Toolmakers, sheet-metal workers and apprentices need a small spring divider. They set its two points to a rule, stand one in a punch mark and scribe arcs on steel or brass with the other, or step off equal spaces. It is worked with one hand, twirled between finger and thumb. It must keep its setting without a separate lock, and its points must meet cleanly when shut.

The tool lives in a pocket or a bench drawer, among filings and oily hands. Users wipe it with oil, and they expect to re-stone the points. It mates with nothing but the work and the rule.

The maker is a small measuring-tool works. Its thread tooling is in Unified inch sizes, its narrowest grinding wheel is 2.5 mm wide, and one person assembles at a bench with a hand press.

| Need | Target or limit |
|---|---|
| Yearly volume | 4,000 |
| Trade size, pivot centre to points | 4 in (101.6 mm) |
| Opening at the points | from touching to at least 100 mm |
| Overall length, shut | at most 155 mm |
| Mass | at most 50 g |
| Change of opening per turn of the adjuster, up to 100 mm | at most 3.5 mm |
| Spring force at each point, over the whole range | at least 1 N |
| One point pressed on the work | 15 N, without the setting running back |
| Sideways movement of a point when forced | at most 0.5 mm |
| Duty | 50,000 settings between shut and 100 mm |
| Factory cost | at most €9 |

# The design

**What the hand asks of it**

With 101.6 mm legs, an opening of 100 mm needs a little over 29° a leg. I let each leg swing to 36°, which gives about 120 mm at the points. The harshest load is the 15 N press on one point with the tool wide open. The point is then 60 mm off the centre line, so the press tries to spread the legs with 15 × 60 = 900 N·mm. The adjuster has to hold that.

**Keeping two thin legs in one plane**

The obvious joint is a rivet through lapped legs. But lapped legs lie one thickness apart, so each must be cranked to bring the points together, and a cranked leg cannot be ground flat in one pass. I put the legs edge to edge instead, with a loose spool between them. Each leg has a half-round seat on the spool's 5.45 mm waist, and a spring bow squeezes the leg heads together from outside. The squeeze takes up all play in the seats. One leg shape, turned over, serves both sides, so one blanking die does for 8,000 legs a year. That is the main choice made for cost.

The spool's flanges are 2.61 mm apart over 2.6 mm legs. The 0.01 mm of play acts over about 6.5 mm of flange, so a point can be forced 0.01 × 101.6 / 6.5 = 0.16 mm sideways on the spool, and the spool as much on the other leg: 0.3 mm in all. A play of 0.02 mm would give 0.6 mm, more than the 0.5 mm allowed. Legs and spool are therefore hardened first and ground afterwards, each spool to its own legs.

**The bow**

The bow is an open ring of 0.635 mm spring strip, 9.9 mm in mean radius. It is 21 mm wide at the crown and narrows to 10.5 mm at the ends, because the bending falls off towards them. Its ends press in notches 1.7 mm behind the pivot when shut and 4.7 mm behind at full opening. This growing lever partly makes up for the spring relaxing. The ring is curled 34° further than it sits, so that with the tool shut it is spread by about 6 mm. At an estimated 12.8 N/mm that is 76 N.

The worst section is beside the handle's hole in the crown. There 76 N × 18.1 mm / (18.8 × 0.635² / 6 mm³) gives about 1,090 MPa. The force at a point is 76 × 1.7 / 101.6 = 1.3 N before friction. A bow 13 mm wide at the crown would give 0.8 N, short of the 1 N asked. Strip of 0.7 mm would make that up with the tool shut, since force goes with the cube of thickness, but the stress in the narrow bow would rise to about 1,300 MPa at a hole whose edge already yields slightly. I keep the thinner strip for its life and get the force from its width.

Each end of the bow has a fork that straddles the leg, so the bow cannot slide off sideways and the handle stays in line. A close fork must be ground after hardening, and the narrowest wheel is 2.5 mm. That settles a fork 2.63 mm wide and a leg 2.6 mm thick.

**Where the screw goes**

A screw through the legs themselves would be neat, but a 2.845 mm thread does not go through a 2.6 mm leg. Legs of 5 mm would weigh about 46 g by themselves and, with the rest, break the mass limit. So the screw runs beside the legs, through two posts that swivel in them.

The posts stand 23.5 mm from the pivot. At 15 mm, one turn of a 40-per-inch thread would move the points 4.3 mm even when nearly shut. At 40 mm, it would take some 60 turns to reach 100 mm, against about 35 now. With No. 4-40, one turn changes the opening by 2.7 mm near shut and 3.1 mm at 100 mm. A 32-per-inch thread would give 3.84 mm.

Under the 15 N press at full opening, the nut carries 900 / 16.3 = 55 N, plus about 7 N from the bow, so roughly 62 N. The thread's lead angle is 4.7° and its friction angle about 8.5° at a coefficient of 0.15, or 5.7° at an oily 0.10, so the nut stays put without a lock. I use a plain solid nut. A quick-release one would save turns but add pieces and cost.

At 36° the leg's outer edge leans towards the nut. If the nut bore straight on the post, its 11 mm disc would strike that edge. A loose collar, 4.5 mm long, carries the nut outward and leaves about 3 mm. A countersink in the guide post centres it.

**Stops at both ends**

Closing ends when the points touch. Opening ends when bevels on the leg heads meet. Both bevels aim at the pivot centre, so they close face to face at 36°, with the bow still pressing at about 24 N. The nut then has just under 3 mm of idle thread before a ball crimped on the screw's end. If someone pulls the legs that far, the seats still reach round the waist and keep the spool in.

**Making the pieces**

- **Legs:** tool steel O1, blanked from strip, with seat and notch shaved. They are oil-hardened to 54 HRC right through, so the points can be re-stoned, then ground on the faces and out to the points.
- **Spool:** C45, turned, hardened to 50 HRC, and ground in the waist and between the flanges.
- **Bow:** pierced and blanked from spring strip, tumbled until the edge of the crown's hole is smooth, curled over a mandrel, hardened and tempered, then ground in its forks. I leave it unplated, since plating can embrittle it.
- **Posts, handle and ball:** turned from C10C, because each has an end that is rolled, peened or crimped, which leaded steel does not take well.
- **Nut, collar and handle retainer:** free-cutting 11SMnPb30, turned.
- **Screw:** 23MnB4 wire, headed and rolled, because it is too slender to turn well.

Only strip, bar and wire are bought.

**Putting it together**

1. Roll a post into each leg, so that it still swivels.
2. Press the handle's stem through the bow and the retainer, and peen it.
3. Lay the legs' own spool in the anchor leg and set one fork in that leg's notch.
4. Hook the second leg under the other fork, wide open, and swing it shut. The bow is never spread further than in use.
5. Press the screw in, thread first, through both posts.
6. Add collar and nut, and crimp on the ball.

**Check against the brief**

The lock for the bow's ends and a wider bow, both asked for below, are not yet in the model that follows, and they hold up the release.

- **Volume, 4,000:** not shown. One leg die serves both sides, but the hours for matched grinding and one person's assembly must be worked out.
- **Trade size:** met, 101.6 mm.
- **Opening:** met, from touching to 120 mm.
- **Length:** met. 101.6 to the points, 20.1 to the back of the bow and 15.5 of handle make 137 mm, against 155.
- **Mass:** met, about 43 g against 50, of which the legs are 24 g.
- **Opening per turn:** met, 3.1 mm at worst up to 100 mm, against 3.5.
- **Spring force at a point:** missed by the sum, and to be tested. Without friction it is about 1.3 N shut, 1.8 N in mid-range and 24 × 4.7 / 101.6 = 1.1 N at full opening. But friction in the seats takes 0.15 × 76 × 2.7 / 101.6 = 0.3 N when shut, which leaves just under 1 N. The bow must be about a fifth wider, which leaves its stress as it is, and the force be measured shut and at full opening. A bow 13 mm wide at the crown would weigh some 2 g less, but give only 0.7 N at full opening.
- **15 N press:** missed by the sum, and to be tested. By calculation the thread locks itself, so the nut holds. But with the tool wide open, a press on one point through the handle also tries to lever the bow out of its notches, and I have not shown that it stays in. Aimed from mid-handle at the point, the press has a sideways part of 7 N, 26 mm behind notches 7 mm apart, and pulls one end back with 7 × 26 / 7 − 13 / 2, or about 19.5 N; about 18 N frees it. The ends must be locked in the legs, yet free to rock; how has to be worked out and tested.
- **Sideways movement:** to be tested. The play of 0.01 mm lets a point move 2 × 0.01 × 101.6 / 6.5 = 0.3 mm, and the leg's own bending adds about 0.15 mm per newton, so the 0.5 mm is reached at a little over 1 N. A play of 0.016 mm would by itself use up the 0.5 mm, so the grinding must be held closely, each spool to its own legs. The brief names no force: the buyer must be asked, and for more than about 1 N the legs must be thicker.
- **Points meeting when shut:** to be tested. Only the tips touch, but the sideways play could let them miss by 0.3 mm, so how squarely the bow seats the legs must be measured.
- **Duty:** to be tested. I estimate 80,000 strokes between shut and 4 inches with the edge of the crown's hole tumbled smooth, but only about 20,000 over the full range. The test must take in wear of nut and thread, at 35 turns a stroke among filings.
- **Cost:** not costed; pieces and bench time must be priced against the €9 before release. The single leg shape, the solid nut and the headed screw serve it.

One hazard remains: the bow is held only by its own tension. I estimate that a pull of about 36 N on the handle takes it off at full opening, and about 69 N at 4 inches, both within a hand's strength. A bow that jumps off can hit the hand or face, so the lock must also stand the hardest pull a hand can give the handle.

design.py (build123d, millimetres) builds the pieces and their assembly, and ends with product, the parts list, where each made piece names the folder of its shop programs. Its other words: bodies: what moves as one, the first standing still; joins: how the copies of a body hold; joints: a tree, each at 0 in the pose drawn; holds_by: the pair that keeps a setting, or hand, or load; flexible: thin and springy; stops: copies that meet at the end of a range; loops: pins that close a linkage; springs: their two ends; order: each copy with the way it comes from, and how far; show: about six seconds of the product at work; stands: false if it is held, hung or bolted down; set: formed after fitting; yearly: how many are made in a year; spec: the ratings, loads, sizes and flows of such a product; turn: leaves its place by turning.

FILE: design.py
"""Spring-bow divider with flat legs, a side screw and a solid knurled nut."""
from math import asin, cos, degrees, pi, radians, sin, sqrt, tan

from build123d import *

PLAY = 0.05  # running fits, taken off the shaft
SIDE_PLAY = 0.01  # of the ground legs between the spool's flanges, ground to suit them
CHAMFER = 0.3
DRILL_POINT = 0.3  # of the drill's diameter
KNURL_H, KNURL_ANGLE = 0.2, 30

# Leg: x from the fulcrum to the point, y outward from the tool's centre line
LEG_L, LEG_T, EDGE_R = 101.6, 2.6, 0.6  # thick enough for a grinding wheel of 2.5 to enter the bow's forks
INNER_Y, OUTER_Y = 0.55, 8.3
TAPER_X, TAPER_ANGLE, TAPER_R = 42, 6, 200
POINT_ANGLE, POINT_LEAN, POINT_L, POINT_R = 11, 8, 10, 0.15  # the cone's half angle, and its axis against the inner edge
FACET_ANGLE = 14  # four facets take the end of the cone right out to a needle point
HORN_ANGLE, HORN_X, HORN_Y, HORN_R = 36, -8.5, 7.6, 1  # the bevels of the two horns meet at full opening, shortly before the nut reaches the ball
NOTCH_R, NOTCH_WALLS = 0.5, (74, 129)  # a socket for the bow's end; angles from +x
POST_X, POST_Y = 23.5, 4.6
SEAT_D, POST_HOLE = 5.5, 3.5
RELIEF_D, RELIEF_OFF, RELIEF_ANGLE = 4.5, 0.9, 72  # leaves the seat two lands, a vee in which the bow's force squares the leg on the spool
LIP_ANGLE = 2  # the seat reaches round to here, and keeps the spool in if the legs are pulled past the horns' stop

# Fulcrum
FLANGE_D, FLANGE_T, FLANGE_DOME, FLANGE_R = 7.4, 0.8, 0.3, 0.3
LEAD_IN = 0.1

# Bow
BOW_X, BOW_R, BOW_T = -9.9, 9.9, 0.635  # centre, mean radius, strip of 0.025 inch
CROWN_W, END_W = 21, 10.5
RING_END, END_L = 36, 2.2  # from this angle about its centre each end runs on straight
FORK_W, FORK_L, TINE_BEVEL = LEG_T + 0.03, 1.5, 1.2  # its two tines, ground after hardening, lie on the leg's faces and keep the handle in line
FORK_RELIEF, FORK_LEAD = BOW_T, 0.2  # a half round at each tine's root leaves the floor flat right across the leg; the mouth has a lead-in
BOW_FREE = 34  # degrees that the ring is curled further than it sits; opening relaxes it, from 76 N shut to 24 N at the horns' stop

# Handle and retainer
HANDLE_D, HANDLE_L, HANDLE_TEETH = 5, 15.5, 18
RETAINER_D, RETAINER_L = 4.4, 8.5
STEM_D, STEM_L, STEM_TEETH, CROWN_HOLE = 2.1, 3.5, 12, 2.2
STEM_HOLE, TAIL_D = 2, 1.9  # the tail leads the knurled stem into the retainer's reamed hole, and stands 1 proud until it is peened
PEEN_D, PEEN_SUNK, PEEN_DOME = 3.2, 0.1, 0.5  # a countersink wide enough to seat a head of 1.5 d all round on the round bar

# Posts
POST_D, POST_H, SCREW_H = 6.2, 7.5, 3.5  # heights above the leg's face
PIVOT_D, PIVOT_L = POST_HOLE - PLAY, LEG_T + PLAY
RIVET_D, RIVET_WALL, RIVET_BORE = 4.4, 0.4, 2.2  # the hollow end, rolled over behind the leg
DIMPLE_D, DIMPLE_H = 0.8, 0.3
CUP_D = 5.3  # the countersink that seats the collar

# Screw, collar, nut and ball: thread No. 4-40 UNC
THREAD_D, PITCH, TAP_DRILL, CLEAR_D = 2.845, 0.635, 2.25, 3.1
SCREW_L, HEAD_D, HEAD_H = 55, 3.5, 0.6  # from under the head up to the ball
SHANK_D, SHANK_L, SHANK_TEETH = 3, 8.6, 16
ANCHOR_HOLE = 2.9  # the thread passes, and the knurled shank is pressed in up to the head
COLLAR_D, COLLAR_L, FLARE_L, NOSE_L = 4.7, 4.5, 2.6, 0.5
NUT_D, NUT_T, NUT_L, NUT_TEETH, NUT_MOUTH = 11, 3.5, 7.3, 36, 3.4
HUB_D, HUB_RIM, NECK_D, NECK_R = 6.2, 0.5, 4.2, 0.8
BALL_D = 4.3
SLEEVE_D, BALL_MOUTH = 3, 2.4  # the ball's sleeve as crimped, and its end from the centre
SPIGOT_D, SPIGOT_L = 2, 2.2  # under the thread's core so that the nut passes
GROOVE_D, GROOVE_L = 1.6, 0.8  # at the spigot's root
BALL_HOLE, BALL_DEPTH = 2.1, 2.6

UP = (Align.CENTER, Align.CENTER, Align.MIN)
DOWN = (Align.CENTER, Align.CENTER, Align.MAX)


def polar(length, angle):
    return Vector(length * cos(radians(angle)), length * sin(radians(angle)))


def at_y(start, angle, y):
    """Where the line from start at that angle reaches y."""
    return start + polar((y - start.Y) / sin(radians(angle)), angle)


FORK_FLOOR = polar(BOW_R, RING_END) + polar(END_L - FORK_L, RING_END - 90)  # from the bow's centre
NOTCH = Vector(BOW_X, 0) + FORK_FLOOR + polar(sqrt(NOTCH_R**2 - BOW_T**2 / 4), RING_END + 90)  # both corners of the floor bear in it
NOTCH_FRONT = NOTCH + polar(NOTCH_R, NOTCH_WALLS[0] - 90)
NOTCH_BACK = NOTCH + polar(NOTCH_R, NOTCH_WALLS[1] + 90)
SHOULDER = at_y(NOTCH_FRONT, NOTCH_WALLS[0], OUTER_Y)
HORN_ROOT = at_y(NOTCH_BACK, NOTCH_WALLS[1], HORN_Y)
HORN_TIP = Vector(HORN_X, -HORN_X * tan(radians(HORN_ANGLE)))
HORN_TOP = at_y(HORN_TIP, 90 - HORN_ANGLE, HORN_Y)
HEEL, LIP, LIP_ROOT = polar(SEAT_D / 2, 180 - HORN_ANGLE), polar(SEAT_D / 2, LIP_ANGLE), Vector(FLANGE_D / 2, INNER_Y)
RELIEF = polar(RELIEF_OFF, RELIEF_ANGLE)
TAPER_END = Vector(LEG_L, OUTER_Y - (LEG_L - TAPER_X) * tan(radians(TAPER_ANGLE)))
POINT = Plane((LEG_L, INNER_Y, 0), x_dir=(0, 0, 1), z_dir=polar(1, 180 - POINT_LEAN))  # z runs back up the cone
PEEN_RIM = BOW_T + RETAINER_D - PEEN_SUNK


def knurl(d, length, teeth):
    """The diamonds of a knurl of diameter d, from z = 0 up."""
    pitch = pi * d / teeth
    rows = round(2 * length * tan(radians(KNURL_ANGLE)) / pitch)
    step = length / rows
    with BuildPart(mode=Mode.PRIVATE) as diamond:
        for radius, size in ((d / 2 - 1.2 * KNURL_H, 0.9), (d / 2, 0.2)):
            with BuildSketch(Plane.YZ.offset(radius)):
                Polygon((size * pitch / 2, 0), (0, size * step), (-size * pitch / 2, 0), (0, -size * step), align=None)
        loft(ruled=True)
    return [Pos(0, 0, row * step) * Rot(0, 0, (tooth + row / 2) * 360 / teeth) * diamond.part for row in range(1, rows) for tooth in range(teeth)]


def straight_knurl(d, length, teeth):
    """The grooves of a straight knurl of diameter d, from z = 0 up."""
    with BuildPart(mode=Mode.PRIVATE) as grooves:
        with BuildSketch():
            with PolarLocations(d / 2, teeth):
                RegularPolygon(KNURL_H / 2, 4)
        extrude(amount=length)
    return grooves.part


def make_leg():
    with BuildPart() as leg:
        with BuildSketch() as outline:
            with BuildLine():
                Polyline(NOTCH_FRONT, SHOULDER, (TAPER_X, OUTER_Y), TAPER_END, (LEG_L, INNER_Y), LIP_ROOT, LIP)
                RadiusArc(LIP, HEEL, -SEAT_D / 2)
                Polyline(HEEL, HORN_TIP, HORN_TOP, HORN_ROOT, NOTCH_BACK)
                RadiusArc(NOTCH_BACK, NOTCH_FRONT, -NOTCH_R)
            make_face()
            fillet(outline.vertices().sort_by_distance((TAPER_X, OUTER_Y))[0], TAPER_R)
            fillet(outline.vertices().sort_by(Axis.X)[:3], HORN_R)
        extrude(amount=LEG_T / 2, both=True)
        fillet(leg.edges().filter_by(lambda edge: edge.length > POINT_L), EDGE_R)
        with Locations((POST_X, POST_Y)):
            Hole(POST_HOLE / 2)
        with Locations(RELIEF):
            Hole(RELIEF_D / 2)
        with BuildPart(POINT, mode=Mode.SUBTRACT):
            Cylinder(POINT_L, 2 * POINT_L)
            Cone(POINT_R, POINT_R + POINT_L * tan(radians(POINT_ANGLE)), POINT_L, align=UP, mode=Mode.SUBTRACT)
        with Locations(*[POINT.location * Rot(0, 0, turn) * Rot(0, FACET_ANGLE, 0) for turn in range(45, 360, 90)]):
            Box(LEG_T, LEG_T, POINT_L, align=(Align.MIN, Align.CENTER, Align.CENTER), mode=Mode.SUBTRACT)
    return leg.part


def make_fulcrum():
    """A spool: the legs rock on its waist, between its flanges."""
    waist, gap, rim = (SEAT_D - PLAY) / 2, (LEG_T + SIDE_PLAY) / 2, FLANGE_D / 2
    crown = (0, gap + FLANGE_T + FLANGE_DOME)
    with BuildPart() as fulcrum:
        with BuildSketch(Plane.XZ) as section:
            with BuildLine():
                Polyline(crown, (0, 0), (waist, 0), (waist, gap), (rim - LEAD_IN, gap), (rim, gap + LEAD_IN), (rim, gap + FLANGE_T))
                TangentArc(crown, (rim, gap + FLANGE_T), tangent=(1, 0))
            make_face()
            fillet(section.vertices().sort_by_distance((rim, gap + FLANGE_T))[0], FLANGE_R)
            mirror(about=Plane.XZ)  # rear flange
        revolve()
    return fulcrum.part


def make_bow():
    """The ring lies about z with its gap toward +x, and narrows from the crown to the ends."""
    tip = polar(BOW_R, RING_END) + polar(END_L, RING_END - 90)
    crown, end = -BOW_R - BOW_T / 2, tip.X + BOW_T / 2
    with BuildPart() as bow:
        with BuildSketch():
            with BuildLine():
                ring = CenterArc((0, 0), BOW_R, RING_END, 360 - 2 * RING_END)
                Line(ring @ 0, tip)
                Line(ring @ 1, (tip.X, -tip.Y))
            trace(line_width=BOW_T)
        extrude(amount=CROWN_W, both=True)
        with BuildSketch(Plane.XZ):
            Polygon((crown, -CROWN_W / 2), (end, -END_W / 2), (end, END_W / 2), (crown, CROWN_W / 2), align=None)
        extrude(amount=2 * BOW_R, both=True, mode=Mode.INTERSECT)
        ends = bow.faces().sort_by(Axis.X)[-2:]
        chamfer(ends.edges().filter_by(Axis.Z, reverse=True), TINE_BEVEL)
        with BuildSketch(*[Plane((tip.X, side * tip.Y), x_dir=(0, 0, -side), z_dir=polar(1, side * RING_END)) for side in (1, -1)]):
            Rectangle(FORK_W, 2 * FORK_L)
            with Locations((FORK_W / 2, FORK_L - FORK_RELIEF / 2), (-FORK_W / 2, FORK_L - FORK_RELIEF / 2)):
                Circle(FORK_RELIEF / 2)
            with Locations((FORK_W / 2, 0), (-FORK_W / 2, 0)):
                RegularPolygon(FORK_LEAD, 4)
        extrude(amount=BOW_T, both=True, mode=Mode.SUBTRACT)
        with Locations(Plane.YZ):
            Hole(CROWN_HOLE / 2)
    return bow.part


def make_handle():
    """The shoulder is at z = 0; the stem's knurl keys it in the retainer, and its peened tail fills hole and countersink."""
    hole, head = STEM_HOLE / 2, PEEN_D / 2 - PEEN_SUNK
    crown = (0, PEEN_RIM + PEEN_DOME)
    with BuildPart() as handle:
        Cylinder(HANDLE_D / 2 - KNURL_H, HANDLE_L, align=DOWN)
        chamfer(handle.edges().filter_by(GeomType.CIRCLE), CHAMFER - KNURL_H)
        Cylinder(STEM_D / 2, STEM_L, align=UP)
        chamfer(handle.edges().sort_by(Axis.Z)[-1], (STEM_D - STEM_HOLE) / 2)
        with Locations((0, 0, BOW_T)):
            add(straight_knurl(STEM_D, STEM_L, STEM_TEETH), mode=Mode.SUBTRACT)
        with BuildSketch(Plane.XZ):
            with BuildLine():
                Polyline(crown, (0, STEM_L), (hole, STEM_L), (hole, PEEN_RIM - (head - hole)), (head, PEEN_RIM))
                TangentArc(crown, (head, PEEN_RIM), tangent=(1, 0))
            make_face()
        revolve()
        with Locations((0, 0, CHAMFER / 2 - HANDLE_L)):
            add(knurl(HANDLE_D, HANDLE_L - CHAMFER, HANDLE_TEETH))
    return handle.part


def make_retainer():
    """Lies across the inside of the crown, whose curve keeps it, and so the handle, from turning."""
    with BuildPart() as retainer:
        Cylinder(RETAINER_D / 2, RETAINER_L)
        chamfer(retainer.edges().filter_by(GeomType.CIRCLE), CHAMFER)
        with Locations(Plane.YZ.offset(RETAINER_D / 2)):
            CounterSinkHole(STEM_HOLE / 2, PEEN_D / 2, counter_sink_angle=90)
    return retainer.part


def make_post():
    """Stands on z = 0, the leg's face; only the thin hollow end is rolled over, on to the pivot's shoulder, so the post swivels in the leg."""
    with BuildPart() as post:
        Cylinder(POST_D / 2, POST_H, align=UP)
        chamfer(post.edges().sort_by(Axis.Z)[-1], CHAMFER)
        Cylinder(PIVOT_D / 2, PIVOT_L, align=DOWN)
        with Locations((0, 0, -PIVOT_L)):
            Cylinder(RIVET_D / 2, RIVET_WALL, align=DOWN)
            Cylinder(RIVET_BORE / 2, RIVET_WALL, align=DOWN, mode=Mode.SUBTRACT)
            Cone(RIVET_BORE / 2, 0, DRILL_POINT * RIVET_BORE, align=UP, mode=Mode.SUBTRACT)
        fillet(post.edges().group_by(Axis.Z)[0], CHAMFER)
    return post.part


def make_anchor_post():
    with BuildPart() as post:
        add(make_post())
        with Locations(Plane((0, 0, SCREW_H), z_dir=(0, 1, 0))):
            Hole(ANCHOR_HOLE / 2)
        with Locations((0, 0, POST_H)):
            Hole(DIMPLE_D / 2, DIMPLE_H)
    return post.part


def make_guide_post():
    with BuildPart() as post:
        add(make_post())
        with Locations(Plane((0, POST_D / 2, SCREW_H), z_dir=(0, 1, 0))):
            CounterSinkHole(CLEAR_D / 2, CUP_D / 2, counter_sink_angle=90)
    return post.part


def make_screw():
    """The head bears at z = 0."""
    with BuildPart() as screw:
        Cylinder(HEAD_D / 2, HEAD_H, align=DOWN)
        fillet(screw.edges().sort_by(Axis.Z)[0], CHAMFER)
        Cylinder(SHANK_D / 2, SHANK_L, align=UP)
        with Locations((0, 0, SHANK_L)):
            Cylinder(THREAD_D / 2, SCREW_L - SHANK_L, align=UP)
        with Locations((0, 0, SCREW_L)):
            Cylinder(GROOVE_D / 2, GROOVE_L, align=UP)
        with Locations((0, 0, SCREW_L + GROOVE_L)):
            Cylinder(SPIGOT_D / 2, SPIGOT_L - GROOVE_L, align=UP)
        chamfer(screw.edges().sort_by(Axis.Z)[-1], CHAMFER)
        with Locations((0, 0, CHAMFER)):
            add(straight_knurl(SHANK_D, SHANK_L - 2 * CHAMFER, SHANK_TEETH), mode=Mode.SUBTRACT)
    return screw.part


def make_collar():
    """The thrust washer between guide post and nut."""
    neck, rim = (COLLAR_D / 2, COLLAR_L - CHAMFER - FLARE_L), (HUB_D / 2, COLLAR_L - CHAMFER)
    with BuildPart() as collar:
        with BuildSketch(Plane.XZ):
            with BuildLine():
                Polyline(rim, (HUB_D / 2, COLLAR_L), (CLEAR_D / 2, COLLAR_L), (CLEAR_D / 2, 0),
                         (COLLAR_D / 2 - NOSE_L, 0), (COLLAR_D / 2, NOSE_L), neck)
                TangentArc(neck, rim, tangent=(0, 1))
            make_face()
        revolve()
    return collar.part


def make_nut():
    under, rim = NUT_L - NUT_T, NUT_D / 2 - KNURL_H
    with BuildPart() as nut:
        with BuildSketch(Plane.XZ) as section:
            Polygon((THREAD_D / 2, 0), (HUB_D / 2, 0), (HUB_D / 2, HUB_RIM), (NECK_D / 2, under), (rim, under), (rim, NUT_L), (THREAD_D / 2, NUT_L), align=None)
            fillet(section.vertices().sort_by_distance((NECK_D / 2, under))[0], NECK_R)
            chamfer(section.vertices().group_by(Axis.X)[-1], CHAMFER - KNURL_H)
        revolve()
        with Locations((0, 0, NUT_L)):
            CounterSinkHole(THREAD_D / 2, NUT_MOUTH / 2, counter_sink_angle=90)
        with Locations((0, 0, under + CHAMFER / 2)):
            add(knurl(NUT_D, NUT_T - CHAMFER, NUT_TEETH))
    return nut.part


def make_ball():
    """Its sleeve is crimped into the spigot's groove, and stops the nut."""
    with BuildPart() as ball:
        Sphere(BALL_D / 2)
        Cylinder(SLEEVE_D / 2, BALL_MOUTH, align=DOWN)
        Cylinder(GROOVE_D / 2, BALL_MOUTH, align=DOWN, mode=Mode.SUBTRACT)
        with Locations((0, 0, BALL_DEPTH - BALL_MOUTH)):
            Cylinder(BALL_HOLE / 2, BALL_DEPTH - GROOVE_L, align=DOWN, mode=Mode.SUBTRACT)
            Cone(BALL_HOLE / 2, 0, DRILL_POINT * BALL_HOLE, align=UP, mode=Mode.SUBTRACT)
    return ball.part


AXIS_Z = BOW_R + BOW_T / 2
CROWN_X = BOW_X - BOW_R - BOW_T / 2
FACE_Y = -LEG_T / 2
SCREW_Y = FACE_Y - SCREW_H
ANCHOR_Z, GUIDE_Z = AXIS_Z - POST_Y, AXIS_Z + POST_Y
SCREW_Z = ANCHOR_Z - POST_D / 2
COLLAR_Z = GUIDE_Z + (POST_D - CUP_D + COLLAR_D) / 2 - NOSE_L
NUT_Z = COLLAR_Z + COLLAR_L
BALL_Z = SCREW_Z + SCREW_L + BALL_MOUTH
SHUT = -degrees(asin(INNER_Y / LEG_L))  # each leg's angle when the points touch

if __name__ == "__main__":
    leg = make_leg()
    assembly = Compound(children=[
        Location((0, 0, AXIS_Z), (-90, 0, 0)) * leg,  # Leg-1
        Location((0, 0, AXIS_Z), (90, 0, 0)) * leg,  # Leg-2
        Location((0, 0, AXIS_Z), (90, 0, 0)) * make_fulcrum(),  # Fulcrum-1
        Location((BOW_X, 0, AXIS_Z), (90, 0, 0)) * make_bow(),  # Bow-1
        Location((CROWN_X, 0, AXIS_Z), (0, 90, 0)) * make_handle(),  # Handle-1
        Location((CROWN_X + BOW_T + RETAINER_D / 2, 0, AXIS_Z), (90, 0, 0)) * make_retainer(),  # Retainer-1
        Location((POST_X, FACE_Y, ANCHOR_Z), (90, 0, 0)) * make_anchor_post(),  # Anchor post-1
        Location((POST_X, FACE_Y, GUIDE_Z), (90, 0, 0)) * make_guide_post(),  # Guide post-1
        Location((POST_X, SCREW_Y, SCREW_Z)) * make_screw(),  # Screw-1
        Location((POST_X, SCREW_Y, COLLAR_Z)) * make_collar(),  # Collar-1
        Location((POST_X, SCREW_Y, NUT_Z)) * make_nut(),  # Nut-1
        Location((POST_X, SCREW_Y, BALL_Z)) * make_ball(),  # Ball-1
    ])


def nut_turn(angle):
    """Degrees of the nut that let each leg swing out by that angle."""
    return 2 * (POST_X * sin(radians(angle)) + POST_Y * cos(radians(angle)) - POST_Y) / PITCH * 360


def thread(male, start, end):
    return [{"male": male, "d": THREAD_D, "pitch": PITCH, "from": [0, 0, start], "to": [0, 0, end]}]


TURNING, RIVETING = "free-cutting steel 11SMnPb30", "cold-heading steel C10C"

product = {
    "name": "Spring-bow divider, 4 inch",
    "yearly": 4000,
    "pieces": {
        "Leg": {"folder": "leg", "material": "tool steel O1", "finish": "polished steel"},
        "Fulcrum": {"folder": "fulcrum", "material": "steel C45", "finish": "polished steel"},
        "Bow": {"folder": "bow", "material": "spring steel", "finish": "polished steel", "flexible": True},
        "Handle": {"folder": "handle", "material": RIVETING, "finish": "steel", "set": True},
        "Retainer": {"folder": "retainer", "material": TURNING, "finish": "steel"},
        "Anchor post": {"folder": "anchor_post", "material": RIVETING, "finish": "steel", "set": True},
        "Guide post": {"folder": "guide_post", "material": RIVETING, "finish": "steel", "set": True},
        "Screw": {"folder": "screw", "material": "bolt steel 23MnB4", "finish": "steel", "threads": thread(True, SHANK_L, SCREW_L)},
        "Collar": {"folder": "collar", "material": TURNING, "finish": "blackened steel"},
        "Nut": {"folder": "nut", "material": TURNING, "finish": "steel", "threads": thread(False, 0, NUT_L)},
        "Ball": {"folder": "ball", "material": RIVETING, "finish": "polished steel", "set": True},
    },
    "bodies": {
        "head": ["Fulcrum-1", "Bow-1", "Handle-1", "Retainer-1"],  # the spool lies free in the seats, and the bow floats 2.7 mm back from it as the legs open
        "anchor leg": ["Leg-1"],
        "guide leg": ["Leg-2"],
        "screw": ["Anchor post-1", "Screw-1", "Ball-1"],
        "nut": ["Nut-1"],
        "guide": ["Guide post-1", "Collar-1"],  # the collar is loose, and only the bow's force keeps it in its cup
    },
    "joins": [
        ["Handle-1", "Retainer-1", "press"],
        ["Handle-1", "Retainer-1", "stake"],
        ["Handle-1", "Bow-1", "stake"],  # the peened tail pinches the bow between shoulder and retainer
        ["Screw-1", "Anchor post-1", "press"],
        ["Screw-1", "Ball-1", "crimp"],
    ],
    "joints": [
        {"name": "anchor leg", "type": "hinge", "on": "head", "moves": "anchor leg", "at": [0, 0, AXIS_Z], "axis": [0, 1, 0], "range": [SHUT, HORN_ANGLE]},
        {"name": "guide leg", "type": "hinge", "on": "head", "moves": "guide leg", "at": [0, 0, AXIS_Z], "axis": [0, -1, 0], "range": [SHUT, HORN_ANGLE]},
        {"name": "swivel", "type": "hinge", "on": "anchor leg", "moves": "screw", "at": [POST_X, 0, ANCHOR_Z], "axis": [0, -1, 0]},
        {"name": "nut", "type": "screw", "on": "screw", "moves": "nut", "at": [POST_X, SCREW_Y, NUT_Z], "axis": [0, 0, 1], "pitch": PITCH,
         "range": [nut_turn(SHUT), nut_turn(HORN_ANGLE)], "holds_by": ["Collar-1", "Nut-1"]},  # past the horns' stop it runs idle for 2.9 mm, up to the ball
        {"name": "thrust", "type": "hinge", "on": "nut", "moves": "guide", "at": [POST_X, SCREW_Y, NUT_Z],
         "axis": [0, 0, 1]},  # a face that only pushes: when the legs are pinched, the guide post slides down the screw
    ],
    "loops": [{"between": ["guide", "guide leg"], "at": [POST_X, 0, GUIDE_Z], "axis": [0, 1, 0]}],
    "stops": [{"joint": "nut", "at": nut_turn(angle), "between": ["Leg-1", "Leg-2"]} for angle in (SHUT, HORN_ANGLE)],

    "springs": [{"copy": "Bow-1", "from": ["anchor leg", [NOTCH.X, 0, AXIS_Z - NOTCH.Y]], "to": ["guide leg", [NOTCH.X, 0, AXIS_Z + NOTCH.Y]]}],

    "order": [
        {"put": ["Leg-1"]},
        {"put": ["Anchor post-1"], "from": [0, -1, 0], "travel": 10},
        {"put": ["Fulcrum-1"], "from": [0, 0, 1], "travel": 15},
        {"group": "bow", "steps": [{"put": ["Bow-1"]}, {"put": ["Retainer-1"], "from": [0, -1, 0], "travel": 15},
                                   {"put": ["Handle-1"], "from": [-1, 0, 0], "travel": 10}]},
        {"put": ["@bow"], "path": [[-1, 0, 3], [-15, 0, 0]]},
        {"group": "guide leg", "steps": [{"put": ["Leg-2"]}, {"put": ["Guide post-1"], "from": [0, -1, 0], "travel": 10}]},
        {"put": ["@guide leg"], "turn": {"at": [0, 0, AXIS_Z], "axis": [0, -1, 0], "angle": 2 * HORN_ANGLE},
         "path": [[-2, 0, 3], [0, 0, 20]]},  # hooked under the bow wide open, then swung shut: the bow is never spread further than in use
        {"put": ["Screw-1"], "from": [0, 0, -1], "travel": 60},  # thread first, through both posts; the ram bears on its head
        {"put": ["Collar-1"], "from": [0, 0, 1], "travel": 50},
        {"put": ["Nut-1"], "from": [0, 0, 1], "travel": 45},
        {"put": ["Ball-1"], "from": [0, 0, 1], "travel": 5},
    ],
    "show": [{"move": {"nut": nut_turn(angle), "anchor leg": angle}, "seconds": 1.5} for angle in (12, 24, 12, 0)],
    "stands": False,
    "spec": {"size": [140, None, None], "grams": 43, "work": [{"drive": "nut", "by": "finger", "out": "swivel", "travel": 30}],  # 30 degrees a leg span 4 inches
             "loads": [{"on": "Leg-1", "newtons": 15, "way": [-1, 0, 0], "at": [LEG_L, 0, AXIS_Z - INNER_Y]}]},  # a point pressed on the work
}
